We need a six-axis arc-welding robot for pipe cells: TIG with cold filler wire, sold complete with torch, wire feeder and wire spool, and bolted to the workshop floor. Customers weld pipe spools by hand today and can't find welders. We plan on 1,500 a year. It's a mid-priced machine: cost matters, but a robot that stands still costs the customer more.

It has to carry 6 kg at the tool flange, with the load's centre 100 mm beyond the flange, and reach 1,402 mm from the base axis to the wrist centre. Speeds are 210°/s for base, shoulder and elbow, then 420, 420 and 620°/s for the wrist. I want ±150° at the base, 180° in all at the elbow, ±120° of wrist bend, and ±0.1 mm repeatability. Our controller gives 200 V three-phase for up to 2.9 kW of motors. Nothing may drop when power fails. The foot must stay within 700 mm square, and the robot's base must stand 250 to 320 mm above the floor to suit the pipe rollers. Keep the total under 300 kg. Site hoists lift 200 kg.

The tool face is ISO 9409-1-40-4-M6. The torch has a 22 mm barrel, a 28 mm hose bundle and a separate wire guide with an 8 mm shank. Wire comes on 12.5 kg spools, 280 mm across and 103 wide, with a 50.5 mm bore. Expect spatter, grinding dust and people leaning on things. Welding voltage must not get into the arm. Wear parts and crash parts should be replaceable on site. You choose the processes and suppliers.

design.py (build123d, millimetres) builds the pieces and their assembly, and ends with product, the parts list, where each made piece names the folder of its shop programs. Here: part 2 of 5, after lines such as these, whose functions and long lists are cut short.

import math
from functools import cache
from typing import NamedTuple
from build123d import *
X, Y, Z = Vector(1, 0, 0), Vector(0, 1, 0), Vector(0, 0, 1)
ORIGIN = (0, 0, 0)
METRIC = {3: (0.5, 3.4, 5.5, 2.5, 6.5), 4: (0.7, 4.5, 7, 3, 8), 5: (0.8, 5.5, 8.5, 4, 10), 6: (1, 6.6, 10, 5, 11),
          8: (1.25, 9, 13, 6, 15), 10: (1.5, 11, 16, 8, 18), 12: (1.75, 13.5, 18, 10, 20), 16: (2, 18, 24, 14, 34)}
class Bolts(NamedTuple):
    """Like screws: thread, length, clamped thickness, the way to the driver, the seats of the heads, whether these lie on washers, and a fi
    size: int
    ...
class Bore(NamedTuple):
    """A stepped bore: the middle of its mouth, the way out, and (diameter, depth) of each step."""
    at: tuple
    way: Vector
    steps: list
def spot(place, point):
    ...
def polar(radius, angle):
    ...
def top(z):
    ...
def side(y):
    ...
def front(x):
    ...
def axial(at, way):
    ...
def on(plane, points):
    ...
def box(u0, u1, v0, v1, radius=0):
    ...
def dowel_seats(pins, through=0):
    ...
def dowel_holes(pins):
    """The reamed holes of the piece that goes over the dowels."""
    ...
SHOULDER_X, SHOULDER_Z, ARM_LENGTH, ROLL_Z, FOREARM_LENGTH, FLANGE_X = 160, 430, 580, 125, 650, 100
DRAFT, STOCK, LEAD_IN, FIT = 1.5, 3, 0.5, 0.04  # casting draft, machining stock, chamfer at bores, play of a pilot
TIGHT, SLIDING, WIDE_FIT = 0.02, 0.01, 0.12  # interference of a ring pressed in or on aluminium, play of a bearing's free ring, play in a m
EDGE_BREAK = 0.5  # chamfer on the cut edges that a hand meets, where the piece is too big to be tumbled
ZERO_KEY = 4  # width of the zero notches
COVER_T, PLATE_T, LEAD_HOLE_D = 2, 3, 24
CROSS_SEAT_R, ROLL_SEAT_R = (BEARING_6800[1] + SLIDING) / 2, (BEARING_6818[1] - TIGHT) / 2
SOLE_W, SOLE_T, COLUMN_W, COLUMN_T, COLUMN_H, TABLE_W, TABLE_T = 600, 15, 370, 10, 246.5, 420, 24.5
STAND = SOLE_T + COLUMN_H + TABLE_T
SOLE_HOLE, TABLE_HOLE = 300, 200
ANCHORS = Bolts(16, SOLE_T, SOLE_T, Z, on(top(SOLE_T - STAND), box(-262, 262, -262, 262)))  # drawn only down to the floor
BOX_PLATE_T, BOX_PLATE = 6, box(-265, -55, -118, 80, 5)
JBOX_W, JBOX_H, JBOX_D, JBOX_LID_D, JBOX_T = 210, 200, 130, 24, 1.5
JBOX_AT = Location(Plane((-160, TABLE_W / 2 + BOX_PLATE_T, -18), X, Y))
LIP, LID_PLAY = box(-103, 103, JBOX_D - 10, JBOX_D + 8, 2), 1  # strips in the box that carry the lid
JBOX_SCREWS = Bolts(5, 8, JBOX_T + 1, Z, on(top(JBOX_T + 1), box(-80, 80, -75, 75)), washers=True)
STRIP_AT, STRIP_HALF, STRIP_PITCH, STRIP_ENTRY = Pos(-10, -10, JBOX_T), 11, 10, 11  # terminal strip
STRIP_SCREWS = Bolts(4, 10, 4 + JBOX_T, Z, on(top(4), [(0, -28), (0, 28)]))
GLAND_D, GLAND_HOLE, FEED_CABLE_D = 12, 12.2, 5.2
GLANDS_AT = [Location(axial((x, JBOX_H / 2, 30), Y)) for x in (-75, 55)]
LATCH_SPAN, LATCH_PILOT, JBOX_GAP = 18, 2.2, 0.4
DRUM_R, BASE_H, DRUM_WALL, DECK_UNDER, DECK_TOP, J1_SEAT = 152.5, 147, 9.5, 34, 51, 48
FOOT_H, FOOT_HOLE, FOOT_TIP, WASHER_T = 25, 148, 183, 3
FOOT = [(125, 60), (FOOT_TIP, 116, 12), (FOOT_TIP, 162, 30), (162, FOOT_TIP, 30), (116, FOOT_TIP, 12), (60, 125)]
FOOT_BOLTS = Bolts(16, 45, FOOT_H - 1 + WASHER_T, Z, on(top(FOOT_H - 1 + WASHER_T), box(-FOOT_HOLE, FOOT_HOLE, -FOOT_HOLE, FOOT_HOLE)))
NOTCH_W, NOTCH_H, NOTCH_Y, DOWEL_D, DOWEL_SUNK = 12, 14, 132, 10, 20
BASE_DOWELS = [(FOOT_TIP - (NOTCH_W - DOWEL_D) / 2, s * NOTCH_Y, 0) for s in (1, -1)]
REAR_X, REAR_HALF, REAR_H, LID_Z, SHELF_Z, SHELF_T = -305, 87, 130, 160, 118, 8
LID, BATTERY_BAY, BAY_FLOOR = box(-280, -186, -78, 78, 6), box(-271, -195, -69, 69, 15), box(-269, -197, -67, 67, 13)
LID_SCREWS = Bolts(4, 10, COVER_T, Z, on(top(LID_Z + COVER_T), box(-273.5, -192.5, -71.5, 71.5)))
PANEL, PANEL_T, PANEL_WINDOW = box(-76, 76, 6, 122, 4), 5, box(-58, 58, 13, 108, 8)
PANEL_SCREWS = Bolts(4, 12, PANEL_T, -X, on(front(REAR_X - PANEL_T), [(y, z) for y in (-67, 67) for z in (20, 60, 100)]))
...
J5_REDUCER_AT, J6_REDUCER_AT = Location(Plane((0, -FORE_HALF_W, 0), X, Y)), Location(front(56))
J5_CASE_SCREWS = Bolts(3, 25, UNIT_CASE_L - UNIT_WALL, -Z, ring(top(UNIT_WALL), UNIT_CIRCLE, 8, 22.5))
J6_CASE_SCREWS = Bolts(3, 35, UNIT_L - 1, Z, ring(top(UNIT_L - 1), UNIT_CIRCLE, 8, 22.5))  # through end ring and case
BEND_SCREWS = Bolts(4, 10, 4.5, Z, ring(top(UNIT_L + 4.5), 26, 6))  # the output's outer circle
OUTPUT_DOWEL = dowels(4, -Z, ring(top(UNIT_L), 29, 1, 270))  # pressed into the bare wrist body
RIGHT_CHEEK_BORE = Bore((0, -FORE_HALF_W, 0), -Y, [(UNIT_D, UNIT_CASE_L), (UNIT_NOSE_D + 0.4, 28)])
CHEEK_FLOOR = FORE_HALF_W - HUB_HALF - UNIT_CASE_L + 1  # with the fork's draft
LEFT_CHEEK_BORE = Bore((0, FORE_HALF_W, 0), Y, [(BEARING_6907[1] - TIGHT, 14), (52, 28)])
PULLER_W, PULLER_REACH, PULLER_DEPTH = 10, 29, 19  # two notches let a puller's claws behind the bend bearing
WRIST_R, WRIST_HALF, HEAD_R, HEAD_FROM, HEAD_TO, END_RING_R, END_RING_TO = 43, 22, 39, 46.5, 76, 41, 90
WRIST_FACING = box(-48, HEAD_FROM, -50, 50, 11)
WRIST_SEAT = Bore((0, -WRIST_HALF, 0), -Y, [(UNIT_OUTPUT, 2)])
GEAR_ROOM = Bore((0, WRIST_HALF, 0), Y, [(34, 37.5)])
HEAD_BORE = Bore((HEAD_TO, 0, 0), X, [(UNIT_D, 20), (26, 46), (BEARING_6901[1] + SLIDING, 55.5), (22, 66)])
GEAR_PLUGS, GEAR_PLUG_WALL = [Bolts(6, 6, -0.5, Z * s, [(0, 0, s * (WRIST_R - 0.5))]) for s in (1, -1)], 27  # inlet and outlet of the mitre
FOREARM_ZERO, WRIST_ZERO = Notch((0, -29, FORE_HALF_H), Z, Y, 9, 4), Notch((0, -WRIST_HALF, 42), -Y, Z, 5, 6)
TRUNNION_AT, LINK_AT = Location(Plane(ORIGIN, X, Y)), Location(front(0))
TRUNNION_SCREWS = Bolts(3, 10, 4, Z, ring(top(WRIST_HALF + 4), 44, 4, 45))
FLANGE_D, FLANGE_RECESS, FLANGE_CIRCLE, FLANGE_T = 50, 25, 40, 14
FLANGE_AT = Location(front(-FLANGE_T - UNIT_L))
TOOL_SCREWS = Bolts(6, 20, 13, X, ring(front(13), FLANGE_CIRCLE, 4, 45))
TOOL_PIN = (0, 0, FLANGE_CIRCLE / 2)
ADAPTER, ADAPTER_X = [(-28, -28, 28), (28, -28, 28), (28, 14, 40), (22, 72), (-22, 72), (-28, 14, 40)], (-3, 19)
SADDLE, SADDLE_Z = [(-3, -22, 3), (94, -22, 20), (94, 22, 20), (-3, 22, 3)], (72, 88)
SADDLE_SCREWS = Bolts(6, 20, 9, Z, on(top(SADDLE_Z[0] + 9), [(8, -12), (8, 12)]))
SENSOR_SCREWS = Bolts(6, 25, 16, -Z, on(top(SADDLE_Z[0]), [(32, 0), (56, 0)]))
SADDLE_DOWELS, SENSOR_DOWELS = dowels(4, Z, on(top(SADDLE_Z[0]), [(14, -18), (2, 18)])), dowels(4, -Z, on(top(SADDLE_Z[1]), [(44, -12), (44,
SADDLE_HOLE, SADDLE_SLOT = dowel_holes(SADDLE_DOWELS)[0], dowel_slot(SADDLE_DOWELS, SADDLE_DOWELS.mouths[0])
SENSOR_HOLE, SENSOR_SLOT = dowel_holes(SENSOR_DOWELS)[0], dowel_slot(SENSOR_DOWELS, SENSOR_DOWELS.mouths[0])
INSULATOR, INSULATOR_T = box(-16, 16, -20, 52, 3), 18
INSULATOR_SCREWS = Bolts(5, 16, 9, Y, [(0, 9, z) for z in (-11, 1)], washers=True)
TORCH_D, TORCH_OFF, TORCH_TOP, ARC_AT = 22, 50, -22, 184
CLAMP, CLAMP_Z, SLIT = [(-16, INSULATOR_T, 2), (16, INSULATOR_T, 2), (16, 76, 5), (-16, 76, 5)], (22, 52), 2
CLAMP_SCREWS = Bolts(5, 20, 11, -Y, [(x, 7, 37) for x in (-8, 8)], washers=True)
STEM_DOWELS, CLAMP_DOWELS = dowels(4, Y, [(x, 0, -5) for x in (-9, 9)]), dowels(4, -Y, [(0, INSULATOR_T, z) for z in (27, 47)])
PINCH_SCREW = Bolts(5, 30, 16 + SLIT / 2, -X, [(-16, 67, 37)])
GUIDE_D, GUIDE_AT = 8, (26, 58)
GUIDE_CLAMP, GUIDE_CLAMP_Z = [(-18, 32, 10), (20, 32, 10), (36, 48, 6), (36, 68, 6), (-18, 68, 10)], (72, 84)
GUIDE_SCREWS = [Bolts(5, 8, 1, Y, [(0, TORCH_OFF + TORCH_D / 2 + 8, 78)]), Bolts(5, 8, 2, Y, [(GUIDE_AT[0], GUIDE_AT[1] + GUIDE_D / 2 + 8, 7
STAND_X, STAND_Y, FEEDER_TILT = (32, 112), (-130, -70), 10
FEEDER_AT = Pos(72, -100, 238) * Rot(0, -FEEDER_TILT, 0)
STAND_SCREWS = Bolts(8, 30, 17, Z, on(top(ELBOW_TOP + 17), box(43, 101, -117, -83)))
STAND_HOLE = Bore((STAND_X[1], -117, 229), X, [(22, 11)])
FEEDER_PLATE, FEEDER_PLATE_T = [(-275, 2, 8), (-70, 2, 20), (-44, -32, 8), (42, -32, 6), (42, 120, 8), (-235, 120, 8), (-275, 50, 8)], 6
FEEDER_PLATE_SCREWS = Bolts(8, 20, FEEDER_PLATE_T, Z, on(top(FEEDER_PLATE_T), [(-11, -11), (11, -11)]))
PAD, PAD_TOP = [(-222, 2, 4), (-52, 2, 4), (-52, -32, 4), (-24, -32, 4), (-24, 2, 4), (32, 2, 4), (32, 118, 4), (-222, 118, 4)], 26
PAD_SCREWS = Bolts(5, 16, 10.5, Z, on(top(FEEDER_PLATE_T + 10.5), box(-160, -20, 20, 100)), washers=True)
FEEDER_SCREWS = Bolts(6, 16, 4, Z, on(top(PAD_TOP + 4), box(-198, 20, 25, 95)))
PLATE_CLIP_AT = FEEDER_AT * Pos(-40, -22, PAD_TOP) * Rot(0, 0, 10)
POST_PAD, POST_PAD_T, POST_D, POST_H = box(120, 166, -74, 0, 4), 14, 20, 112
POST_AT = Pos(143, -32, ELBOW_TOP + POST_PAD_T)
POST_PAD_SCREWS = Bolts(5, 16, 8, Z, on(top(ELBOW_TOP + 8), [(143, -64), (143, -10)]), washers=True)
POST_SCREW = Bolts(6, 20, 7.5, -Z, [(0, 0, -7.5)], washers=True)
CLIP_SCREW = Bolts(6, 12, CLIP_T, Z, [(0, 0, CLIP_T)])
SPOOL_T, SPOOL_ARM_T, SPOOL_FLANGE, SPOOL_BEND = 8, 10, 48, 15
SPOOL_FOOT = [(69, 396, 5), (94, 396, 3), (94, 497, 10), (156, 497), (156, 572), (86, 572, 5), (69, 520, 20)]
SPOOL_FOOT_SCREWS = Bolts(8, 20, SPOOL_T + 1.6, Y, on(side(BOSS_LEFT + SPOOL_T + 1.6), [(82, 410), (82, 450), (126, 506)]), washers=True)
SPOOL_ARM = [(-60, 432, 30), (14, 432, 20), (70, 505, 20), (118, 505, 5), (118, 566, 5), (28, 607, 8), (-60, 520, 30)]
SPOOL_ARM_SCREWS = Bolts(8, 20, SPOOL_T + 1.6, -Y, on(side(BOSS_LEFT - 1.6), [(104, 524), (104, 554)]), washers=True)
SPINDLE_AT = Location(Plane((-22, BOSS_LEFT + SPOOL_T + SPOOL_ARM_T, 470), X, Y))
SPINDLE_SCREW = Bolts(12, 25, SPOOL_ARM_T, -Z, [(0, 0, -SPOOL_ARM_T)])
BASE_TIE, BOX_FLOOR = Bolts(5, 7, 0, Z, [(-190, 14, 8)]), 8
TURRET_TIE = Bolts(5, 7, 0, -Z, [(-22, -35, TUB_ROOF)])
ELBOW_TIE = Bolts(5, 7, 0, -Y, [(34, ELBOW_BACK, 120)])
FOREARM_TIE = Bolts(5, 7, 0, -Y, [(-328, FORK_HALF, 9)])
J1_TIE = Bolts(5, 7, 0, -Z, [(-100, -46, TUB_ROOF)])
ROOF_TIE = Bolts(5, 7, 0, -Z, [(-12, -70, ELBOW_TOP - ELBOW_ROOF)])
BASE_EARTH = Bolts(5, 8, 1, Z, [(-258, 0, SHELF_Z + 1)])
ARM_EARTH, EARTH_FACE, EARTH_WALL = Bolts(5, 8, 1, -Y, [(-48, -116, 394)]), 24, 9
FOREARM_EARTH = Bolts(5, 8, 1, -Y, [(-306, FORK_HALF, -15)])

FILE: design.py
# ================================================================ sketches and features
def corners(points):
    """Each corner (u, v, radius) as the place where its round starts, its middle and its end. A negative radius is a chamfer."""
    out = []
    for before, here, after in zip([points[-1], *points], points, [*points[1:], points[0]]):
        at, radius = Vector(*here[:2]), here[2] if len(here) > 2 else 0
        a, b = (Vector(*before[:2]) - at).normalized(), (Vector(*after[:2]) - at).normalized()
        half = math.acos(max(-1, min(1, a.dot(b)))) / 2
        back = radius / math.tan(half) if radius > 0 else -radius
        middle = at + (a + b).normalized() * (radius / math.sin(half) - radius) if radius > 0 else None
        out.append((at + a * back, middle, at + b * back))
    return out


def anticlockwise(points):
    area = sum(a[0] * b[1] - b[0] * a[1] for a, b in zip(points, [*points[1:], points[0]]))
    return list(points) if area > 0 else list(points)[::-1]


def sketch(points, plane=Plane.XY):
    """A face with straight sides and rounded or chamfered corners."""
    turns, edges = corners(anticlockwise(points)), []
    for (start, middle, end), (following, _, _) in zip(turns, [*turns[1:], turns[0]]):
        if middle is not None:
            edges.append(Edge.make_three_point_arc(start, middle, end))
        elif (end - start).length > 1e-6:
            edges.append(Edge.make_line(start, end))
        if (following - end).length > 1e-6:
            edges.append(Edge.make_line(end, following))
    return Face(Wire(edges)).moved(Location(plane))


def grown(points, by):
    """The outline moved outward on every side."""
    points, out = anticlockwise(points), []
    for before, here, after in zip([points[-1], *points], points, [*points[1:], points[0]]):
        a, b = (Vector(*here[:2]) - Vector(*before[:2])).normalized(), (Vector(*after[:2]) - Vector(*here[:2])).normalized()
        at = Vector(*here[:2]) + (a.cross(Z) + b.cross(Z)) * (by / (1 + a.dot(b)))
        radius = here[2] if len(here) > 2 else 0
        out.append((at.X, at.Y, max(radius + math.copysign(1, a.cross(b).Z) * by, 2) if radius > 0 else radius))
    return out


def slope(length, angle=DRAFT):
    return abs(length) * math.tan(math.radians(angle))


def drafted(points, plane, length, draft=DRAFT, edge=0):
    """A prism that narrows away from its plane, its far edge rounded."""
    if length < 0:
        points, plane = [(p[0], -p[1], *p[2:]) for p in points], Plane(plane.origin, plane.x_dir, -plane.z_dir)
    solid = Solid.extrude_taper(sketch(points), Z * abs(length), draft)
    if edge:
        solid = solid.fillet(edge, solid.faces().sort_by(Axis.Z)[-1].edges())
    return solid.moved(Location(plane))


def blend(builder, radius):
    """Fillets the junction of the last feature with what was there."""
    fillet(builder.edges(Select.NEW), radius)


def turned(profile, at=ORIGIN, way=Z, mode=Mode.ADD):
    """Revolves (radius, height) corners about an axis."""
    across = axial(at, way).x_dir
    revolve(sketch(profile, Plane(Vector(at), across, across.cross(way))), Axis(Vector(at), way), mode=mode)


def rod(d, start, end, at=ORIGIN, way=Z, mode=Mode.ADD):
    add(Solid.make_cylinder(d / 2, end - start, axial(Vector(at) + way * start, way)), mode=mode)


def tube(bore, outside, start, end, edge=0):
    return box(bore / 2, outside / 2, start, end, -edge)


def faced(plane, points=box(-900, 900, -900, 900), depth=12):
    """Takes the machining stock off, in front of the plane, or behind it for a negative depth."""
    extrude(sketch(points, plane), depth, mode=Mode.SUBTRACT)


def holes(profile, points, way):
    cutter = Solid.revolve(sketch(profile, Plane.XZ), 360, Axis.Z)
    add([cutter.moved(Location(axial(p, way))) for p in points], mode=Mode.SUBTRACT)


def bored(bore):
    """Cuts a stepped bore, with a lead-in at each step."""
    profile, mouth = [(0, 0)], 0
    for d, depth in bore.steps:
        profile += [(d / 2 + LEAD_IN, -mouth), (d / 2, -mouth - LEAD_IN), (d / 2, -depth)]
        mouth = depth
    holes([*profile, (0, -mouth)], [bore.at], bore.way)


def broken_rim(radius, at, way):
    """Breaks the outer edge of a round face."""
    turned([(radius - EDGE_BREAK, 0), (radius + EDGE_BREAK, 0), (radius + EDGE_BREAK, -2 * EDGE_BREAK)], at, way, Mode.SUBTRACT)


def clearance(bolts, sink=0):
    """Cuts the screws' through holes, under counterbores that reach sink above the seats."""
    r, wide, seats = METRIC[bolts.size][1] / 2, bolts.counterbore / 2, bolts.seats
    head = [(wide, 0), (wide, sink), (0, sink)] if sink else [(0, 0)]
    holes([(0, -seats.grip), (r, -seats.grip), (r, 0), *head], seats.points, seats.way)


def cored_holes(bolts):
    """Cuts the screws' through holes in a die casting, with the draft of their pins."""
    r = METRIC[bolts.size][1] / 2
    holes([(0, -bolts.grip), (r, -bolts.grip), (r + slope(bolts.grip), 0), (0, 0)], bolts.points, bolts.way)


def tapped(bolts, through=0):
    """Cuts the screws' tapped holes: blind, with the drill's run-out and point, or through a wall."""
    r, core, deep = bolts.size / 2, (bolts.size - bolts.pitch) / 2, bolts.thread_depth
    drilled = deep + 2 * bolts.pitch
    end = [(r, -through), (0, -through)] if through else [(r, -deep), (core, -deep), (core, -drilled), (0, -drilled - slope(core, 20))]
    holes([(0, 0), (r, 0), *end], bolts.mouths, bolts.way)


def spot_faced(bolts, d, height):
    holes(box(0, d / 2, 0, height), bolts.mouths, bolts.way)


def slots(bolts, along, play):
    """Cuts slots in which a motor slides to tension its belt."""
    r = METRIC[bolts.size][1] / 2
    for p in bolts.points:
        extrude(sketch(box(-r - play / 2, r + play / 2, -r, r, r), Plane(Vector(p), along, bolts.way)), -bolts.grip, mode=Mode.SUBTRACT)


def reamed(*sets):
    for bores in sets:
        for bore in bores:
            bored(bore)


def slotted(*dowel_slots):
    """Cuts dowels' slots, each with a lead-in."""
    for plane, outline, depth in dowel_slots:
        faced(plane, outline, -depth)
        add(drafted(grown(outline, LEAD_IN), plane, -LEAD_IN, 45), mode=Mode.SUBTRACT)


def notched(*notches):
    r = ZERO_KEY / 2
    for notch in notches:
        faced(Plane(Vector(notch.at), notch.along, notch.way), box(-r, notch.length + r, -r, r, r), -notch.depth)


def folded(line, t, radius):
    """The section of a bent sheet that lies to the left of a line with square corners."""
    near, far = [], []
    for k, here in enumerate(line):
        legs = [(Vector(*b) - Vector(*a)).normalized() for a, b in zip(line, line[1:])][max(k - 1, 0):k + 1]
        across = Vector(*here) + sum((Z.cross(leg) for leg in legs), Vector()) * t
        turn = legs[0].cross(legs[-1]).Z
        near.append((*here, (radius + t * (turn > 0)) * abs(turn)))
        far.append((across.X, across.Y, (radius + t * (turn < 0)) * abs(turn)))
    return near + far[::-1]


def even(rows, count):
    """Rows at even steps, on curves that pass through the given ones and never overshoot them."""
    rates = [[(v - u) / (b[0] - a[0]) for u, v in zip(a, b)] for a, b in zip(rows, rows[1:])]
    slopes = [rates[0], *([2 * p * q / (p + q) if p * q > 0 else 0 for p, q in zip(a, b)] for a, b in zip(rates, rates[1:])), rates[-1]]
    out = []
    for i in range(count):
        s = rows[0][0] + (rows[-1][0] - rows[0][0]) * i / (count - 1)
        k = max(j for j in range(len(rows) - 1) if rows[j][0] <= s)
        h = rows[k + 1][0] - rows[k][0]
        t = (s - rows[k][0]) / h
        out.append([(1 + 2 * t) * (1 - t) ** 2 * a + t * (1 - t) ** 2 * h * p + t * t * (3 - 2 * t) * b + t * t * (t - 1) * h * q
                    for a, b, p, q in zip(rows[k], rows[k + 1], slopes[k], slopes[k + 1])])
    return out


def holder_screws(place, span):
    return Bolts(5, 8, COVER_T, -Y, [(s * span, -COVER_T, 0) for s in (-1, 1)]).moved(place)


def conduit_notch(place):
    """The outline of the opening in the wall where a conduit leaves its holder."""
    r = CONDUIT_D / 2 + 4
    return sketch([(-r, -20), (r, -20), (r, CONDUIT_OFF + r, r), (-r, CONDUIT_OFF + r, r)], Plane(place))


# ================================================================ castings
@cache
def base_body():
    """The base as its pattern forms it."""
    with BuildPart() as body:
        rim = BASE_H + STOCK
        turned([(0, -STOCK), (DRUM_R + slope(rim + STOCK), -STOCK), (DRUM_R, rim), (0, rim)])
        with PolarLocations(0, 4):
            add(drafted(FOOT, top(-STOCK), FOOT_H + STOCK, 3, edge=3))
        blend(body, 6)
        add([drafted(box(140, 162, 5 * s, 16 * s, 3.5), top(-STOCK), 22, 3, edge=2) for s in (1, -1)])  # datum ribs
        blend(body, 2)
        add(drafted(box(REAR_X - 5, -100, -REAR_HALF, REAR_HALF, 14), top(-STOCK), REAR_H + STOCK, edge=5))
        blend(body, 4)
        add(drafted(grown(LID, 1), top(REAR_H - 8), LID_Z + STOCK - REAR_H + 8))
        inside = DRUM_R - DRUM_WALL
        turned([(0, DECK_TOP), (inside - slope(rim - DECK_TOP), DECK_TOP, 8), (inside, rim), (0, rim)], mode=Mode.SUBTRACT)
        turned([(0, DECK_TOP), (SEAL_RING_D / 2 + 1, DECK_TOP), (SEAL_RING_D / 2, SEAL_RING_TOP + STOCK), (0, SEAL_RING_TOP + STOCK)])
        turned(cored(MAIN_SEAL_BORE._replace(steps=[(SEAL_RING_BORE, SEAL_RING_TOP - DECK_TOP)]), past=STOCK), MAIN_SEAL_BORE.at, mode=Mode.SUBTRACT)
        add(drafted(BATTERY_BAY, top(LID_Z + STOCK), SHELF_Z - LID_Z, 2, edge=3), mode=Mode.SUBTRACT)
        add(drafted(grown(STOP_SLOT, -2), top(STOP_TOP), STOP_FLOOR + STOCK - STOP_TOP, 1, edge=3), mode=Mode.SUBTRACT)
    return body.part


@cache
def base_room():
    # The cable way from the connector box, under the ribbed deck, to the axis
    with BuildPart() as room:
        turned([(0, -STOCK), (145, -STOCK), (143, DECK_UNDER, 6), (19, DECK_UNDER), (19, DECK_TOP + STOCK), (0, DECK_TOP + STOCK)])
        with PolarLocations(0, 4, 45):
            add(drafted(box(80, 150, -5, 5), top(DECK_UNDER), -26, 2), mode=Mode.SUBTRACT)
        extrude(sketch(box(-76, 76, BOX_FLOOR, SHELF_Z - SHELF_T, 8), front(REAR_X + SHELF_T)), -158 - REAR_X - SHELF_T)
        extrude(sketch(STOP_BOSS, front(-189)), 32, mode=Mode.SUBTRACT)
        extrude(sketch(box(-45, 45, BOX_FLOOR, DECK_UNDER - 1, 6), front(-165)), 40)
        extrude(sketch(PANEL_WINDOW, front(REAR_X)), SHELF_T)
        extrude(sketch(grown(PANEL, 1), front(REAR_X)), -6)
    return room.part


def make_base():
    with BuildPart() as base:
        add(base_body())
        add(base_room(), mode=Mode.SUBTRACT)
        faced(top(0), depth=-12)
        faced(top(BASE_H), box(-170, 170, -170, 170))
        faced(top(LID_Z))
        faced(top(SHELF_Z), BAY_FLOOR)
        faced(Plane(BATTERY_AT), BATTERY_SEAT, -BATTERY_SUNK)
        rod(SEAL_RING_D + 4, SEAL_RING_TOP, SEAL_RING_TOP + STOCK, mode=Mode.SUBTRACT)
        rod(SEAL_RING_BORE, DECK_TOP, SEAL_RING_TOP, mode=Mode.SUBTRACT)
        turned(box(RIM_R, DRUM_R + STOCK, RIM_FROM, BASE_H), mode=Mode.SUBTRACT)
        faced(top(STOP_FLOOR), STOP_SLOT, STOP_TOP - STOP_FLOOR)
        faced(top(STOP_EAR), STOP_EAR_SEAT, STOP_TOP - STOP_EAR)
        for bore in (MAIN_SEAL_BORE, J1_SEAT_BORE, DECK_FACING, BAY_HOLE):
            bored(bore)
        for at, way, ((d, depth),) in (WEEP_HOLE, *OUTLET_DUCTS):
            holes([(0, 0), (d / 2, 0), (d / 2, -depth), (0, -depth - slope(d / 2, 20))], [at], way)
        slotted(J1_CARRIER_SLOT)
        notched(BASE_ZERO)
        for s in (1, -1):
            faced(top(0), box(FOOT_TIP - NOTCH_W / 2, FOOT_TIP + NOTCH_W, s * NOTCH_Y - NOTCH_W / 2, s * NOTCH_Y + NOTCH_W / 2, NOTCH_W / 2), NOTCH_H)
        clearance(FOOT_BOLTS.moved(Pos(0, 0, -WASHER_T)), sink=2)
        clearance(J1_CARRIER_SCREWS)
        for bolts in (SLEEVE_SCREWS, LID_SCREWS, J1_OUTLET, STOP_EAR_SCREW, STOP_TAIL_SCREW):
            tapped(bolts)
        for bolts in (PANEL_SCREWS, BOARD_SCREWS.moved(BOARD_AT), STRAP_SCREWS.moved(BATTERY_AT), BASE_EARTH, BASE_TIE):
            tapped(bolts, through=SHELF_T)
    return base.part


def column_section(foot, neck, nose):
    back, crown = SHOULDER_X - BOSS_R, SHOULDER_Z + BOSS_R
    return [(52, 165), (foot, 165), (*neck, 45), nose, (nose[0], crown, BOSS_R), (back, crown, BOSS_R), (back, 390, 60), (52, 300, 60)]


def gusset_section(back, y, foot, nose, high):
    return sketch([(back, 230), (foot, 230), (foot + 2, 262, 12), (nose, high, 8), (back, high, 8)], side(y))


@cache
def turret_body():
    """The turret as its pattern forms it, parted on y = 0."""
    with BuildPart() as column:
        (y0, *near), (y1, *far) = COLUMN_ROWS
        widest = grown(column_section(*far), slope(y0))
        loft([sketch(column_section(*near), side(y0)), sketch(widest, side(y1))], ruled=True)
        fillet(column.faces().sort_by(Axis.Y)[0].edges().filter_by(lambda e: e.center().Z > 170), 5)
        add(drafted(widest, side(y1), -BOSS_LEFT - STOCK, 3))
    with BuildPart() as tub:
        turned([(0, 165), (170, 165), (170, SKIRT_TOP - 1), (TUB_R, SKIRT_TOP + 5, 8), (TUB_R, TUB_TOP + 2, 5), (0, TUB_TOP + 2)])
        extrude(sketch(box(60, 200, -200, BOSS_RIGHT + 12), top(150)), 150, mode=Mode.SUBTRACT)
        loft([gusset_section(56, *row) for row in GUSSET_ROWS])
        blend(tub, 8)
    with BuildPart() as body:
        turned([(0, HUB_Z - 12), (118, HUB_Z - 2), (120, 124, 6), (135, 134, 4), (136, SKIRT_Z - 7), (SKIRT_R, SKIRT_Z - 2), (SKIRT_R, SKIRT_TOP, 3), (0, SKIRT_TOP + 20)])
        add(column.part)
        add(tub.part)
        reach = RIB_LEFT - SIDE_Y + STOCK
        add(drafted(grown(SIDE_BOX, slope(reach, 1)), side(RIB_LEFT), reach, 1))
        blend(body, 4)
        add(drafted(RIB, side(RIB_LEFT), RIB_LEFT - RIB_RIGHT, 3, edge=3))
        turned([(0, 50), (STOP_LUG_R + 1.5, 50), (STOP_LUG_R - 0.5, -STOP_LUG_Y, 14), (0, -STOP_LUG_Y)], (STOP_LUG[0], 0, STOP_LUG[1]), -Y)
        blend(body, 3)
        add(drafted(LUG_FLAT, Plane(Location(side(STOP_LUG_Y)) * Pos(*STOP_LUG) * Rot(0, 0, LUG_FLAT_ANGLE)), -LUG_FLAT_L, edge=2), mode=Mode.SUBTRACT)
        for reach in (52, -10):
            add(drafted(BOSS_PAD, side(0), reach))
        turned([(0, -8), (8, -8), (7, 0, 1), (0, 0)], *TUB_SCREW.points, Y)
        turned(cored(SHOULDER_BORE, 4), SHOULDER_BORE.at, SHOULDER_BORE.way, Mode.SUBTRACT)
    return body.part


def cored(bore, steps=None, past=0):
    """The profile of the core that leaves machining stock in a bore."""
    profile, mouth = [(0, past)], past
    for d, depth in bore.steps[:steps]:
        profile += [(d / 2 - STOCK, mouth), (d / 2 - STOCK - slope(depth + mouth, 2), STOCK - depth)]
        mouth = STOCK - depth
    return [*profile, (0, mouth)]


def hatch(inset):
    """The outline of the turret cover, or of the opening under it."""
    r, x, y = TUB_R - inset, HATCH_X - inset, HATCH_Y + inset
    left, back = (x, math.sqrt(r * r - x * x)), (-math.sqrt(r * r - y * y), y)
    face = Face(Wire([Edge.make_line((x, y), left), Edge.make_three_point_arc(left, polar(r, J1_MOTOR_ANGLE), back), Edge.make_line(back, (x, y))]))
    return face.fillet_2d(10, face.vertices())


@cache
def turret_room():
    # The hollow of tub, column and side box
    with BuildPart() as room:
        turned([(0, TUB_FLOOR), (126, TUB_FLOOR), (132, 161), (TUB_R - TUB_WALL, 161, 6), (TUB_R - TUB_WALL, TUB_ROOF), (0, TUB_ROOF)])
        extrude(sketch(box(50, 200, -200, BOSS_RIGHT + 14), top(140)), 150, mode=Mode.SUBTRACT)
        inside = [(-67, 190, 4), (82, 190, 6), (134, 229, 8), (134, 265, 8), (80, 291, 4), (-67, 291, 4)]
        extrude(sketch(inside, side(RIB_LEFT - TUB_WALL)), RIB_LEFT - SIDE_Y)
        extrude(sketch([(62, 200), (150, 200), (154, 300, 20), (176, 330, 6), (68, 330, 6)], side(6)), 52)
        loft([gusset_section(65, *row) for row in GUSSET_HOLLOW])
        extrude(sketch(grown(LEAD_SHELF, TUB_WALL), top(TUB_ROOF)), 30, mode=Mode.SUBTRACT)
        extrude(hatch(HATCH_LAND).moved(Pos(0, 0, TUB_ROOF - 5)), 20, Z)
        for p in HATCH_SCREWS.mouths:
            turned([(0, -36), (10, -20), (10, 10), (0, 10)], p, mode=Mode.SUBTRACT)
        for p in LIFTING_BOLTS.mouths:
            turned([(0, -34), (12, -34, 5), (14, 0), (0, 0)], p, mode=Mode.SUBTRACT)
        for p in SIDE_SCREWS.mouths:
            turned([(0, -28), (7.5, -16), (7.5, 10), (0, 10)], p, -Y, Mode.SUBTRACT)
        extrude(conduit_notch(TURRET_HOLDER_AT), 34)
        turned(cored(HUB_BORE, past=14), HUB_BORE.at, HUB_BORE.way)
        rod(42, HUB_Z, TUB_FLOOR + 1)
    return room.part

def make_turret():
    with BuildPart() as turret:
        add(turret_body())
        add(turret_room(), mode=Mode.SUBTRACT)
        faced(top(HUB_Z), depth=-15)
        turned(box(SKIRT_FACE, SKIRT_R + 5, SKIRT_Z - 10, SKIRT_Z), mode=Mode.SUBTRACT)
        broken_rim(SKIRT_R, (0, 0, SKIRT_Z), -Z)
        faced(side(SIDE_Y))
        faced(side(BOSS_LEFT), BOSS_FACING, -10)
        faced(top(TUB_TOP), HATCH_FACING)
        faced(Plane(J1_MOTOR_AT), J1_MOTOR_SEAT, -6)
        faced(top(LEAD_SHELF_Z), LEAD_SHELF, 30)
        for bore in (HUB_BORE, J1_SEAL_BORE, J1_MOTOR_BORE, SHOULDER_BORE, J2_MOTOR_BORE, J2_LEAD_HOLE):
            bored(bore)
        faced(top(STOP_SEAT), STOP_BLOCK, -12)
        slotted(J1_CASE_SLOT, J2_CARRIER_SLOT)
        notched(*TURRET_ZEROS)
        clearance(J2_CARRIER_SCREWS, sink=12)
        clearance(DRAINS)
        spot_faced(LIFTING_BOLTS, LIFTING_FACE, 4)
        spot_faced(CROWN_EYE, CROWN_FACE, 4)
        tapped(TUB_SCREW, through=12)
        for bolts in (J1_CASE_SCREWS, J1_MOTOR_SCREWS, J2_MOTOR_SCREWS, SIDE_SCREWS, HATCH_SCREWS, STOP_SCREWS, SPOOL_FOOT_SCREWS, LIFTING_BOLTS, CROWN_EYE):
            tapped(bolts)
        for port in (J1_NIPPLE, J1_VENT):
            tapped(port, through=J1_PORT_WALL)
        spot_faced(J2_VENT, PORT_FACE, 4)
        tapped(J2_VENT, through=J2_VENT_WALL)
        for post in (TURRET_TIE, J1_TIE):
            tapped(post, through=13)
    return turret.part


def make_turret_cover():
    with BuildPart() as cover:
        extrude(hatch(0), HATCH_T, Z, taper=5)
        centre = (*polar(DOME_OFF, J1_MOTOR_ANGLE), 0)
        turned([(0, 0), (DOME_R + 8, 0), (DOME_R - 18, DOME_H + 4, 25), (0, DOME_H + 4)], centre)
        turned([(0, 0), (DOME_R, 0), (DOME_R - 20, DOME_H, 20), (0, DOME_H)], centre, mode=Mode.SUBTRACT)
        cored_holes(HATCH_SCREWS.within(Pos(0, 0, TUB_TOP)))
    return cover.part


BEAM_SECTIONS = 48


def beam_round(row):
    """The radius of the beam's inner edges; the die parts where they end."""
    return min(8, (row[7] - max(row[4:6])) * 0.3)


def beam_section(row):
    z, back, fore, inside, y_back, y_fore, floor, inner = row
    low, r = min(8, 0.35 * (floor - max(y_back, y_fore))), beam_round(row)
    crest = fore - slope(inner - y_fore) - inside
    return sketch([(back, inner, r), (back + slope(inner - y_back), y_back, 2), (back + BACK_WALL - slope(floor - y_back), y_back, 2), (back + BACK_WALL, floor, low),
                   (inside - slope(floor - y_fore, 2), floor, low), (inside, y_fore, min(0.3 * crest, low)), (inside + crest, y_fore, min(0.6 * crest, 1.5 * r)), (fore, inner, r)], top(z))


@cache
def arm_deck():
    """The wall that closes the beam, cast over a sand core."""
    with BuildPart() as deck:
        add(drafted(ARM_DECK, side(ARM_FACE + ARM_DECK_T), ARM_DECK_T + STOCK + 0.5, 3))
        extrude(sketch([(ARM_FACE + t, z) for t, z in DECK_MIDDLE], front(0)), 100, both=True, mode=Mode.SUBTRACT)
        for holder, window, (t, low, high) in zip(ARM_HOLDERS_AT, DECK_WINDOWS, DECK_GROOVES):
            extrude(sketch(window, Plane(holder.position, X, -Y)), ARM_DECK_T + 1, both=True, mode=Mode.SUBTRACT)
            x, floor, inner = holder.position.X, ARM_FACE + t, ARM_FACE + ARM_DECK_T + 1
            extrude(sketch([(x - 24, inner), (x - 16, floor, 6), (x + 16, floor, 6), (x + 24, inner)], top(low)), high - low, mode=Mode.SUBTRACT)
    return deck.part


def bridge_face(holder):
    return Plane(holder.position + Y * BRIDGE_FOOT, X, -Y)


@cache
def lower_arm_body():
    """The lower arm as it leaves its die."""
    with BuildPart() as body:
        loft([beam_section(row) for row in even(BEAM_ROWS, BEAM_SECTIONS)])
        for r, (inner, outer), z, parting in ((LOWER_DISC_R, LOWER_DISC_Y, 0, DISC_PARTINGS[0]), (UPPER_DISC_R, UPPER_DISC_Y, ARM_LENGTH, DISC_PARTINGS[1])):
            crown = [(0, outer)] if z else [(67, outer, 6), (57, outer - 4, 12), (0, outer - 4)]
            turned([(0, inner + STOCK), (r - slope(parting - inner - STOCK), inner + STOCK), (r, parting), (r - slope(outer - parting, 3), outer, 4), *crown], (0, 0, z), Y)
        for bolts in (FRONT_BUFFER_SCREWS, REAR_BUFFER_SCREW):
            for p in bolts.mouths:
                turned([(0, -24), (BUFFER_D / 2 + 2, -24), (BUFFER_D / 2, 1), (0, 4)], p, bolts.way)
        for p in ARM_COVER_SCREWS.mouths:
            root = min(BEAM_ROWS, key=lambda row: abs(row[0] - p.Z))[6] + 3
            free, wall = (p.X - 8, p.X + 17) if p.X > 0 else (p.X + 8, p.X - 12)
            add(drafted([(free, p.Z - 8, 7), (wall, p.Z - 8), (wall, p.Z + 8), (free, p.Z + 8, 7)], side(root), root - ARM_FACE + 1))
        for holder in ARM_HOLDERS_AT:
            x, y, z = bridge_face(holder).origin
            root = min(BEAM_ROWS, key=lambda row: abs(row[0] - z))[6] + 2
            add([drafted([(x + free, z - 7, 6), (wall, z - 7), (wall, z + 7), (x + free, z + 7, 6)], side(root), root - y + 2) for free, wall in BRIDGE_LEDGES])
        add(arm_deck())
        add(drafted(ARM_BOSS, side(-110), -110 - ARM_BOSS_Y, 3, edge=2))
        for bore in (LOWER_DISC_BORE, UPPER_DISC_BORE):
            turned(cored(bore, past=STOCK), bore.at, bore.way, Mode.SUBTRACT)
    return body.part


# Each disc's bore, and the radius of its machined face
DISC_FACES = [(bore, r - slope(parting - bore.at[1])) for bore, r, parting in zip((LOWER_DISC_BORE, UPPER_DISC_BORE), (LOWER_DISC_R, UPPER_DISC_R), DISC_PARTINGS)]


def make_lower_arm():
    with BuildPart() as arm:
        add(lower_arm_body())
        faced(side(ARM_FACE))
        for bore, r in DISC_FACES:
            rod(2 * r + 4, 0, STOCK + 1, bore.at, Y, Mode.SUBTRACT)
            broken_rim(r, bore.at, bore.way)
            bored(bore)
        clearance(J2_CASE_SCREWS, sink=22)
        tapped(J3_CASE_SCREWS)
        slotted(*ARM_SLOTS)
        notched(*ARM_ZEROS)
        clearance(CHANNEL_DRAINS)
        tapped(ARM_COVER_SCREWS)
        for holder in ARM_HOLDERS_AT:
            faced(bridge_face(holder), BRIDGE_SEAT, 3)
            tapped(BRIDGE_SCREWS.moved(holder))
        tapped(STOP_PAD_SCREWS.moved(STOP_PAD_AT * Pos(0, 0, 1)), through=BACK_WALL + 1)
        spot_faced(ARM_EARTH, EARTH_FACE, 2)
        tapped(ARM_EARTH, through=EARTH_WALL)
        spot_faced(ARM_NIPPLES, PORT_FACE, 4)
        tapped(ARM_NIPPLES, through=NIPPLE_WALL)
        for bolts in (FRONT_BUFFER_SCREWS, REAR_BUFFER_SCREW):
            spot_faced(bolts, BUFFER_D + 4, 5)
            tapped(bolts)
    return arm.part


@cache
def elbow_body():
    """The elbow housing as its die forms it, parted on y = 0."""
    with BuildPart() as body:
        reach = STOCK - ELBOW_Y
        widest = grown(ELBOW_BOX, slope(reach))
        add(drafted(widest, side(0), reach, edge=6))
        add(drafted(widest, side(0), -4, 35))
        add(drafted(grown(ELBOW_WEB, slope(ELBOW_BOSS_Y)), side(0), -ELBOW_BOSS_Y, edge=2))
        blend(body, 4)
        extrude(sketch([*ELBOW_CHIN, (0, -90)], front(0)), 100, both=True, mode=Mode.SUBTRACT)
        nose = NOSE_D / 2 + STOCK
        turned([(0, BARREL_BACK), (BARREL_R, BARREL_BACK + 8, 16), (BARREL_R, 169, 4), (nose, 173), (nose, NOSE_X + 1), (0, NOSE_X + 8)], (0, 0, ROLL_Z), X)
        add(drafted(ZERO_PAD, side(0), -ZERO_PAD_Y, 1))
        add(drafted(GAUGE_PAD, side(0), -GAUGE_PAD_Y, 1))
        add(drafted(grown(J3_MOTOR_SEAT, -2), side(0), -J3_MOTOR_Y - 2, 3), mode=Mode.SUBTRACT)
        turned(cored(ELBOW_BORE, 4), ELBOW_BORE.at, ELBOW_BORE.way, Mode.SUBTRACT)
    return body.part


def ledge_face(stock=0):
    """The J4 motor bracket's seat; its z points into the ledge."""
    return Plane(J4_MOTOR_AT * Location(front(LEDGE_X - stock)))


@cache
def elbow_room():
    # The hollow of side box, web and barrel
    with BuildPart() as room:
        inside = [(x, min(z, ELBOW_TOP - ELBOW_ROOF), r) for x, z, r in grown(ELBOW_BOX, 1 - ELBOW_WALL)]
        extrude(sketch([(x, z + 6 * (z > 140), r) for x, z, r in grown(ELBOW_WEB, -ELBOW_WALL)], side(-ELBOW_WALL)), -ELBOW_BOSS_Y - 2 * ELBOW_WALL)
        rod(2 * ELBOW_BOSS_R + 2, ELBOW_BOSS_Y, 0, way=Y, mode=Mode.SUBTRACT)
        extrude(sketch(box(-100, 100, -100, 44), side(0)), 100, mode=Mode.SUBTRACT)
        extrude(sketch(inside, side(ELBOW_BACK)), ELBOW_BACK - ELBOW_Y + STOCK)
        turned([(0, BARREL_BACK + 8), (BARREL_R - ELBOW_WALL, BARREL_BACK + 14, 10), (BARREL_R - ELBOW_WALL, 161, 4), (26, 161), (26, NOSE_X + 9), (0, NOSE_X + 9)], (0, 0, ROLL_Z), X)
        extrude(sketch(LEDGE, ledge_face(2)), 18, mode=Mode.SUBTRACT)
        for p in STAND_SCREWS.mouths:
            turned([(0, -22), (9, -22, 3), (10, 0), (0, 0)], p, mode=Mode.SUBTRACT)
        for p in ELBOW_COVER_SCREWS.mouths:
            up = 1 if p.Z > 170 else -1
            extrude(sketch(box(p.X - 8, p.X + 8, p.Z - 8 * up, p.Z + 24 * up, 7), side(ELBOW_Y + 18)), 24, mode=Mode.SUBTRACT)
        extrude(conduit_notch(ELBOW_HOLDER_AT), -30)
    return room.part


def make_elbow_housing():
    with BuildPart() as elbow:
        add(elbow_body())
        add(elbow_room(), mode=Mode.SUBTRACT)
        faced(side(ELBOW_Y))
        faced(top(ELBOW_TOP))
        faced(front(NOSE_X))
        turned(tube(NOSE_D, NOSE_D + 20, NOSE_FROM, NOSE_X)[:3] + [(NOSE_D / 2 - LEAD_IN, NOSE_X), (NOSE_D / 2, NOSE_X - LEAD_IN)], (0, 0, ROLL_Z), X, Mode.SUBTRACT)
        faced(side(J3_MOTOR_Y), J3_MOTOR_SEAT, J3_MOTOR_Y)
        faced(ledge_face(), LEDGE_FACING, -4)
        for bore in (ELBOW_BORE, J3_MOTOR_BORE, NOSE_BORE, J3_LEAD_HOLE):
            bored(bore)
        clearance(J3_CARRIER_SCREWS, sink=10)
        slotted(J3_CARRIER_SLOT)
        notched(*ELBOW_ZEROS)
        for bolts in (J3_MOTOR_SCREWS, ELBOW_COVER_SCREWS, BRACKET_SCREWS.moved(J4_MOTOR_AT), STAND_SCREWS, J4_CASE_SCREWS.moved(J4_REDUCER_AT)):
            tapped(bolts)
        for bolts in (LAMP, POST_PAD_SCREWS, ELBOW_TIE, ROOF_TIE):
            tapped(bolts, through=ELBOW_ROOF)
        spot_faced(J3_VENT, PORT_FACE, 4)
        tapped(J3_VENT, through=J3_VENT_WALL)
        tapped(GAUGE_HOLES, through=GAUGE_WALL)
    return elbow.part


ROLL_DRUM_PROFILE = [(ROLL_SEAT_R, ROLL_DRUM_FROM, -LEAD_IN), (ROLL_DRUM_D / 2, ROLL_DRUM_FROM, -1), (ROLL_DRUM_D / 2, ROLL_DRUM_TO, -LEAD_IN), (ROLL_SPIGOT / 2, ROLL_DRUM_TO, -LEAD_IN),
                     (ROLL_SPIGOT / 2, ROLL_WEB), (TUBE_D / 2, ROLL_WEB, -LEAD_IN), (TUBE_D / 2, J4_LENGTH), (J4_OUTPUT_D / 2, J4_LENGTH), (J4_OUTPUT_D / 2, J4_LENGTH - 3, -LEAD_IN),
                     (55, J4_LENGTH - 3), (55, 0), (ROLL_SEAT_R, 0)]


def make_roll_drum():
    with BuildPart() as drum:
        turned(ROLL_DRUM_PROFILE)
        clearance(J4_OUTPUT_SCREWS)
        reamed(dowel_seats(J4_DOWEL), dowel_seats(ROOT_DOWEL.within(DRUM_AT)))
        notched(DRUM_ZERO)
        tapped(ROOT_SCREWS.within(DRUM_AT))
        tapped(TUBE_SCREWS, through=8)
        for plug in DRUM_PLUGS:
            spot_faced(plug, 10, 2)
            tapped(plug, through=PLUG_WALL)
    return drum.part


def forearm_section(x, half_w, half_h, radius):
    lean = half_w - slope(half_h)
    return sketch([(-lean, -half_h, radius), (lean, -half_h, radius), (half_w, 0), (lean, half_h, radius), (-lean, half_h, radius), (-half_w, 0)], front(x))


@cache
def forearm_body():
    """The forearm as its die forms it, parted on z = 0."""
    with BuildPart() as fork_gap:
        for s in (1, -1):
            add(drafted(grown(box(FORK_BACK, 80, -FORK_HALF, FORK_HALF, 10), slope(50, 1)), top(50 * s), -50 * s, 1))
        rod(2 * WRIST_R + 1, -60, 60, way=Y, mode=Mode.SUBTRACT)
        wide = HUB_HALF + slope(50, 1)
        extrude(sketch([(-wide, -50), (wide, -50), (HUB_HALF, 0), (wide, 50), (-wide, 50), (-HUB_HALF, 0)], front(-60)), 120)
    with BuildPart() as body:
        loft([forearm_section(*row) for row in NECK_ROWS])
        extrude(forearm_section(*NECK_ROWS[-1]), FORE_HALF_H + 5 - NECK_ROWS[-1][0])
        with BuildSketch(side(0)) as corners_off:
            Rectangle(60, 120, align=(Align.MIN, Align.CENTER))
            Circle(FORE_HALF_H, mode=Mode.SUBTRACT)
        extrude(corners_off.sketch, 60, both=True, mode=Mode.SUBTRACT)
        add(fork_gap.part, mode=Mode.SUBTRACT)
        turned([(0, -11), (ROLL_DRUM_D / 2, -3.5), (ROLL_DRUM_D / 2, ROOT_T - 0.5, 2), (40, ROOT_T + 4), (0, ROOT_T + 4)], (ROOT_X, 0, 0), X)
        blend(body, 8)
    return body.part


def forearm_windows():
    """Seen from the middle plane: each motor's window, and opposite it one for a hand at the plugs."""
    for motor, reach in ((J5_MOTOR_AT, 42), (J6_MOTOR_AT, 86)):
        middle = motor * Pos(0, 0, -FORE_HALF_W)
        yield sketch(MOTOR_WINDOW, Plane(middle))
        yield sketch(box(-33, reach, -28, 28, 8), Plane(middle * Rot(180, 0, 0)))


@cache
def forearm_room():
    # The motor room with its four windows
    with BuildPart() as room:
        inside = FORE_HALF_H - FORE_WALL
        extrude(sketch(box(-FORK_HALF, FORK_HALF, -inside, inside, 15), front(-342)), 342 + FORK_BACK - 8)
        rod(ROOT_BORE_D, ROOT_X - 12, -340, way=X)
        for window in forearm_windows():
            extrude(window, FORE_HALF_W + STOCK + 1)
    return room.part


def make_forearm():
    with BuildPart() as forearm:
        add(forearm_body())
        add(forearm_room(), mode=Mode.SUBTRACT)
        for cover in FORE_COVERS_AT:
            faced(Plane(cover), FORE_FACING)
            tapped(TUBE_COVER_SCREWS.moved(cover))
            tapped(CHEEK_COVER_SCREWS.moved(cover), through=FORE_HALF_W - FORK_HALF)
        spigot = (ROLL_SPIGOT - WIDE_FIT) / 2
        turned([(0, -14), (80, -14), (80, 0), (spigot, 0), (spigot, -ROOT_SPIGOT, -LEAD_IN), (0, -ROOT_SPIGOT)], (ROOT_X, 0, 0), X, Mode.SUBTRACT)
        bored(RIGHT_CHEEK_BORE)
        bored(LEFT_CHEEK_BORE)
        r = PULLER_W / 2
        faced(side(FORE_HALF_W), box(-r, r, -PULLER_REACH - r, PULLER_REACH + r, r), PULLER_DEPTH)
        reamed(dowel_holes(ROOT_DOWEL))
        notched(FOREARM_ZERO)
        spot_faced(FOREARM_EARTH, EARTH_FACE, 3)
        clearance(ROOT_SCREWS)
        for way in (Y, Z, -Y, -Z):
            for notch in ROOT_NOTCHES:
                faced(Plane(way * ROOT_NOTCH_FLOOR, X, way), notch, 20)
        tapped(J5_CASE_SCREWS.moved(J5_REDUCER_AT), through=CHEEK_FLOOR)
        for bolts in (PLATE_SCREWS.moved(J5_MOTOR_AT), PLATE_SCREWS.moved(J6_MOTOR_AT), FOREARM_TIE, FOREARM_EARTH):
            tapped(bolts, through=FORE_HALF_W - FORK_HALF)
    return forearm.part


def make_forearm_cover():
    with BuildPart() as cover:
        add(drafted(FORE_COVER, top(0), FORE_COVER_H, 10, edge=8))
        with BuildPart(mode=Mode.SUBTRACT):
            add(drafted(grown(FORE_COVER, -FORE_COVER_WALL), top(0), FORE_COVER_H - FORE_COVER_WALL, 10, edge=5.5))
            for p in FORE_COVER_SCREWS.mouths:
                outward = X if p.X > 0 else Y * math.copysign(1, p.Y)
                add(drafted(box(-6.4, 16, -6.4, 6.4, 6), Plane(p + Z * FORE_COVER_H, outward, Z), -FORE_COVER_H, 4), mode=Mode.SUBTRACT)
        for p in FORE_COVER_SCREWS.points:
            outward = X if p.X > 0 else Y * math.copysign(1, p.Y)
            add(drafted(box(-4.4, 16, -4.4, 4.4, 4.2), Plane(p + Z * 7, outward, Z), -7, 3), mode=Mode.SUBTRACT)
        cored_holes(FORE_COVER_SCREWS)
    return cover.part


@cache
def wrist_body():
    """The wrist as its die forms it, parted on y = 0."""
    with BuildPart() as body:
        outline = [(-WRIST_R, -WRIST_R, WRIST_R), (14, -WRIST_R, 50), (52, -30), (52, 30), (14, WRIST_R, 50), (-WRIST_R, WRIST_R, WRIST_R)]
        for s in (1, -1):
            add(drafted(outline, side(0), s * (WRIST_HALF + 1.5), 2))
        turned([(0, HEAD_FROM - 3), (HEAD_R, HEAD_FROM + 1, 5), (HEAD_R, HEAD_TO + 1.5), (0, HEAD_TO + 3)], way=X)
        turned(cored(GEAR_ROOM, past=2), GEAR_ROOM.at, Y, Mode.SUBTRACT)
    return body.part


def make_wrist_body():
    with BuildPart() as wrist:
        add(wrist_body())
        for s in (1, -1):
            faced(side(s * WRIST_HALF), WRIST_FACING, -s * 20)
        faced(front(HEAD_TO))
        for bore in (WRIST_SEAT, GEAR_ROOM, HEAD_BORE):
            bored(bore)
        clearance(BEND_SCREWS.moved(J5_REDUCER_AT))
        reamed(dowel_seats(OUTPUT_DOWEL.moved(J5_REDUCER_AT), BEND_SCREWS.grip))
        notched(WRIST_ZERO)
        for plug in GEAR_PLUGS:
            tapped(plug, through=GEAR_PLUG_WALL)
        tapped(TRUNNION_SCREWS.moved(TRUNNION_AT))
        tapped(J6_CASE_SCREWS.moved(J6_REDUCER_AT))
    return wrist.part

# ================================================================ sheet and plate
def make_pedestal_sole():
    with BuildPart() as sole:
        extrude(sketch(box(-SOLE_W / 2, SOLE_W / 2, -SOLE_W / 2, SOLE_W / 2, 8), top(-STAND)), SOLE_T)
        rod(SOLE_HOLE, -STAND, 0, mode=Mode.SUBTRACT)
        clearance(ANCHORS)
    return sole.part


def make_pedestal_wall():
    with BuildPart() as wall:
        extrude(sketch(box(-COLUMN_W / 2, COLUMN_W / 2 - COLUMN_T, -TABLE_T - COLUMN_H, -TABLE_T), front(COLUMN_W / 2)), -COLUMN_T)
    return wall.part


TABLE = box(-TABLE_W / 2, TABLE_W / 2, -TABLE_W / 2, TABLE_W / 2, 3)
TABLE_DOWELS = [Bore(p, Z, [(DOWEL_D, DOWEL_SUNK + 0.5)]) for p in BASE_DOWELS]


def make_pedestal_top():
    with BuildPart() as table:
        extrude(sketch(TABLE), -TABLE_T)
        chamfer(table.edges().filter_by(Plane.XY), EDGE_BREAK)
        rod(TABLE_HOLE, -TABLE_T, 0, mode=Mode.SUBTRACT)
        tapped(FOOT_BOLTS, through=TABLE_T)
        for bore in TABLE_DOWELS:
            bored(bore)
    return table.part


def make_box_plate():
    with BuildPart() as plate:
        extrude(sketch(BOX_PLATE, side(TABLE_W / 2)), -BOX_PLATE_T)
        for bolts in (JBOX_SCREWS, STRIP_SCREWS.moved(STRIP_AT)):
            tapped(bolts.moved(JBOX_AT), through=BOX_PLATE_T)
    return plate.part


def tray(high, depth):
    """A folded tray of the junction box, with a pilot hole for the latch in each end wall."""
    t = JBOX_T
    for plane, width, length, lap in ((side(0), JBOX_W, high, 0), (front(0), high, JBOX_W, t + JBOX_GAP)):
        half = width / 2
        extrude(sketch(folded([(-half, depth), (-half, 0), (half, 0), (half, depth)], t, t), plane), length / 2 - 2 * t, both=True)
        for s in (1, -1):
            extrude(sketch(box(s * half, s * (half - t), 3 * t, depth), plane), length / 2 - lap, both=True)
    rod(LATCH_PILOT, -JBOX_W, JBOX_W, (0, 0, depth - LATCH_SPAN / 2), X, Mode.SUBTRACT)


def make_junction_box():
    with BuildPart() as case:
        tray(JBOX_H, JBOX_D)
        clearance(JBOX_SCREWS)
        clearance(STRIP_SCREWS.moved(STRIP_AT))
        for gland in GLANDS_AT:
            rod(GLAND_HOLE, -JBOX_T, 0, gland.position, Y, Mode.SUBTRACT)
    return case.part


def make_junction_box_lid():
    with BuildPart() as lid:
        tray(JBOX_H + LID_PLAY, JBOX_LID_D)
    return lid.part


def make_box_lip():
    with BuildPart() as lip:
        extrude(sketch(LIP, side(JBOX_H / 2 - JBOX_T)), JBOX_T)
    return lip.part


def make_battery_lid():
    with BuildPart() as lid:
        extrude(sketch(LID, top(LID_Z)), COVER_T)
        clearance(LID_SCREWS)
    return lid.part


def make_battery_strap():
    half, high = STRAP_SIZE
    with BuildPart() as strap:
        extrude(sketch(folded([(-STRAP_HALF, 0), (-half, 0), (-half, high), (half, high), (half, 0), (STRAP_HALF, 0)], STRAP_T, STRAP_T), side(0)), STRAP_W / 2, both=True)
        clearance(STRAP_SCREWS)
    return strap.part


def make_battery_board():
    with BuildPart() as board:
        extrude(sketch(box(-BOARD_W / 2, BOARD_W / 2, -BOARD_H / 2, BOARD_H / 2)), BOARD_T)
        for p in BOARD_SCREWS.points:
            rod(3.2, -BOARD_T, 0, p, mode=Mode.SUBTRACT)
    return board.part


def make_connector_plate():
    with BuildPart() as plate:
        extrude(sketch(PANEL, front(REAR_X)), -PANEL_T)
        for socket in SOCKETS_AT:
            extrude(sketch(box(-33, 33, -17.5, 17.5, 3), Plane(socket)), -PANEL_T, mode=Mode.SUBTRACT)  # size 10B panel cut-out
        clearance(PANEL_SCREWS)
        for bolts in (SOCKET_SCREWS, FEED_SOCKET, EARTH_STUD):
            tapped(bolts, through=PANEL_T)
    return plate.part


def make_side_cover():
    with BuildPart() as cover:
        extrude(sketch(SIDE_BOX, side(SIDE_Y)), COVER_T)
        clearance(SIDE_SCREWS)
        clearance(holder_screws(TURRET_HOLDER_AT, HOLDER_HOLES[1]))
        rod(10.5, 0, COVER_T, on(side(SIDE_Y), [BRASS_PLUG])[0], -Y, Mode.SUBTRACT)
    return cover.part


def make_arm_cover():
    with BuildPart() as cover:
        extrude(sketch(ARM_COVER, side(ARM_FACE)), COVER_T)
        chamfer(cover.edges().group_by(Axis.Y)[0], EDGE_BREAK)
        clearance(ARM_COVER_SCREWS)
        for holder in ARM_HOLDERS_AT:
            clearance(holder_screws(holder, HOLDER_HOLES[0]))
    return cover.part


def make_elbow_cover():
    with BuildPart() as cover:
        extrude(sketch(ELBOW_COVER, side(ELBOW_Y)), COVER_T)
        clearance(ELBOW_COVER_SCREWS)
        clearance(holder_screws(ELBOW_HOLDER_AT, HOLDER_HOLES[1]))
    return cover.part


def make_motor_plate():
    with BuildPart() as plate:
        extrude(sketch(MOTOR_PLATE), PLATE_T)
        rod(MOTOR_HOLE, 0, PLATE_T, mode=Mode.SUBTRACT)
        clearance(WRIST_MOTOR_SCREWS)
        slots(PLATE_SCREWS.seats, X, SLOT_PLAY)
    return plate.part


def make_motor_bracket():
    heel = LEDGE_X - PLATE_T
    with BuildPart() as bracket:
        extrude(sketch(folded([(heel, BRACKET_TOE), (heel, 0), (40, 0)], PLATE_T, PLATE_T), side(0)), 40, both=True)
        extrude(sketch([(heel, BRACKET_FOOT[0]), *BRACKET_PLATE, (heel, BRACKET_FOOT[1])]), BRACKET_TOE, mode=Mode.INTERSECT)
        rod(MOTOR_HOLE, 0, PLATE_T, mode=Mode.SUBTRACT)
        clearance(WRIST_MOTOR_SCREWS)
        slots(BRACKET_SCREWS.seats, Y, BRACKET_PLAY)
    return bracket.part


def make_spool_foot():
    edge = SPOOL_FOOT[3][0]
    with BuildPart() as foot:
        extrude(sketch(folded([(60, BOSS_LEFT), (edge, BOSS_LEFT), (edge, BOSS_LEFT + SPOOL_FLANGE)], SPOOL_T, SPOOL_BEND), top(390)), 200)
        extrude(sketch(SPOOL_FOOT, side(0)), -80, mode=Mode.INTERSECT)
        clearance(SPOOL_FOOT_SCREWS)
        clearance(SPOOL_ARM_SCREWS)
    return foot.part


def make_spool_arm():
    with BuildPart() as arm:
        extrude(sketch(SPOOL_ARM, side(BOSS_LEFT + SPOOL_T)), -SPOOL_ARM_T)
        tapped(SPOOL_ARM_SCREWS, through=SPOOL_ARM_T)
        clearance(SPINDLE_SCREW.moved(SPINDLE_AT))
    return arm.part


def make_feeder_plate():
    with BuildPart() as plate:
        extrude(sketch(FEEDER_PLATE), FEEDER_PLATE_T)
        chamfer(plate.edges().filter_by(Plane.XY), EDGE_BREAK)
        clearance(FEEDER_PLATE_SCREWS)
        tapped(PAD_SCREWS, through=FEEDER_PLATE_T)
    return plate.part


# ================================================================ milled pieces
STOP_OUTLINE, STOP_STEPS = grown(STOP_BLOCK, -0.05), [box(146, 180, s * STOP_DOG_HALF, s * 44, 6.5) for s in (1, -1)]


def make_stop_block():
    with BuildPart() as block:
        extrude(sketch(STOP_OUTLINE, top(STOP_SEAT)), STOP_DOG - STOP_SEAT)
        for step in STOP_STEPS:
            faced(top(STOP_FOOT), step, -12)
        clearance(STOP_SCREWS, sink=8)
    return block.part


def make_stop_carrier():
    with BuildPart() as carrier:
        extrude(sketch(STOP_BLANK, front(STOP_X)), STOP_W / 2, both=True)
        extrude(sketch(STOP_NOTCH, front(STOP_X)), STOP_W / 2, both=True, mode=Mode.SUBTRACT)
        bored(STOP_PIN)
        (d, depth), = KNOCK_OUT.steps
        rod(d, -depth, 0, KNOCK_OUT.at, mode=Mode.SUBTRACT)
        clearance(STOP_EAR_SCREW)
        clearance(STOP_TAIL_SCREW)
    return carrier.part


BRIDGE, HARNESS_CAP = box(-BRIDGE_HALF, BRIDGE_HALF, CONDUIT_OFF, BRIDGE_FOOT, 1), box(-CAP_HALF, CAP_HALF, 0, CONDUIT_OFF, 1)
HARNESS_BORES = [Bore((0, CONDUIT_OFF, s * HOLDER_T / 2), Z * s, [(HOLDER_BORE, HOLDER_T)]) for s in (1, -1)]


def make_harness_bridge():
    with BuildPart() as bridge:
        extrude(sketch(BRIDGE), HOLDER_T / 2, both=True)
        reamed(HARNESS_BORES)
        clearance(BRIDGE_SCREWS, sink=BRIDGE_T)
        tapped(CAP_SCREWS, through=BRIDGE_T)
    return bridge.part


def make_harness_cap():
    with BuildPart() as cap:
        extrude(sketch(HARNESS_CAP), HOLDER_T / 2, both=True)
        reamed(HARNESS_BORES)
        clearance(CAP_SCREWS, sink=CONDUIT_OFF)
        tapped(holder_screws(Pos(), HOLDER_HOLES[0]))
    return cap.part


def make_feeder_stand():
    with BuildPart() as stand:
        extrude(sketch(box(*STAND_X, *STAND_Y), top(ELBOW_TOP)), 50)
        faced(Plane(FEEDER_AT), depth=30)
        clearance(STAND_SCREWS, sink=30)
        bored(STAND_HOLE)
        tapped(FEEDER_PLATE_SCREWS.moved(FEEDER_AT))
    return stand.part


def make_feeder_insulator():
    with BuildPart() as pad:
        extrude(sketch(PAD, top(FEEDER_PLATE_T)), PAD_TOP - FEEDER_PLATE_T)
        clearance(PAD_SCREWS, sink=PAD_TOP)
        tapped(FEEDER_SCREWS)
        tapped(CLIP_SCREW.moved(PLATE_CLIP_AT).within(FEEDER_AT))
    return pad.part


def make_post_pad():
    with BuildPart() as pad:
        extrude(sketch(POST_PAD, top(ELBOW_TOP)), POST_PAD_T)
        clearance(POST_PAD_SCREWS, sink=POST_PAD_T)
        clearance(POST_SCREW.moved(POST_AT), sink=POST_PAD_T)
    return pad.part


ADAPTER_BORE = Bore((ADAPTER_X[0], 0, 0), -X, [(FLANGE_D, -ADAPTER_X[0]), (20, ADAPTER_X[1] - ADAPTER_X[0])])  # ISO 9409-1-40-4-M6
ADAPTER_PIN, FLANGE_PIN = Bore(TOOL_PIN, -X, [(6, 11.5)]), Bore(spot(FLANGE_AT.inverse(), TOOL_PIN), Z, [(6, 7)])


def make_torch_adapter():
    with BuildPart() as adapter:
        extrude(sketch(ADAPTER, front(ADAPTER_X[0])), ADAPTER_X[1] - ADAPTER_X[0])
        bored(ADAPTER_BORE)
        bored(ADAPTER_PIN)
        clearance(TOOL_SCREWS, sink=7)
        tapped(SADDLE_SCREWS)
        reamed(dowel_seats(SADDLE_DOWELS))
    return adapter.part


def make_sensor_saddle():
    with BuildPart() as saddle:
        extrude(sketch(SADDLE, top(SADDLE_Z[0])), SADDLE_Z[1] - SADDLE_Z[0])
        clearance(SADDLE_SCREWS, sink=8)
        clearance(SENSOR_SCREWS)
        reamed([SADDLE_HOLE, SENSOR_HOLE])
        slotted(SADDLE_SLOT, SENSOR_SLOT)
    return saddle.part


def make_torch_insulator():
    with BuildPart() as block:
        extrude(sketch(INSULATOR, side(0)), -INSULATOR_T)
        clearance(INSULATOR_SCREWS, sink=INSULATOR_T)
        clearance(CLAMP_SCREWS, sink=INSULATOR_T)
        reamed(dowel_holes(STEM_DOWELS), dowel_holes(CLAMP_DOWELS))
    return block.part


CLAMP_BORE = Bore((0, TORCH_OFF, CLAMP_Z[1]), Z, [(TORCH_D, CLAMP_Z[1] - CLAMP_Z[0])])
GUIDE_BORES = [Bore((*at, GUIDE_CLAMP_Z[1]), Z, [(d, GUIDE_CLAMP_Z[1] - GUIDE_CLAMP_Z[0])]) for at, d in (((0, TORCH_OFF), TORCH_D), (GUIDE_AT, GUIDE_D))]


def make_torch_clamp():
    with BuildPart() as clamp:
        extrude(sketch(CLAMP, top(CLAMP_Z[0])), CLAMP_Z[1] - CLAMP_Z[0])
        bored(CLAMP_BORE)
        extrude(sketch(box(-SLIT / 2, SLIT / 2, TORCH_OFF, 90)), CLAMP_Z[1], mode=Mode.SUBTRACT)
        tapped(CLAMP_SCREWS)
        reamed(dowel_seats(CLAMP_DOWELS))
        clearance(PINCH_SCREW)
        tapped(PINCH_SCREW, through=PINCH_SCREW.grip - SLIT)
    return clamp.part


def make_guide_clamp():
    with BuildPart() as clamp:
        extrude(sketch(GUIDE_CLAMP, top(GUIDE_CLAMP_Z[0])), GUIDE_CLAMP_Z[1] - GUIDE_CLAMP_Z[0])
        for bore, screw in zip(GUIDE_BORES, GUIDE_SCREWS):
            bored(bore)
            tapped(screw, through=8)
    return clamp.part


# ================================================================ turned pieces, gears and pulleys
SLEEVE_PROFILE = [(SLEEVE_BORE / 2, DECK_FACE - SLEEVE_FLANGE, 4), (37, DECK_FACE - SLEEVE_FLANGE, -LEAD_IN), (37, DECK_FACE), ((SLEEVE_D - 0.1) / 2, DECK_FACE),
                  ((SLEEVE_D - 0.1) / 2, SLEEVE_TOP, -1), (SLEEVE_BORE / 2, SLEEVE_TOP, 2)]
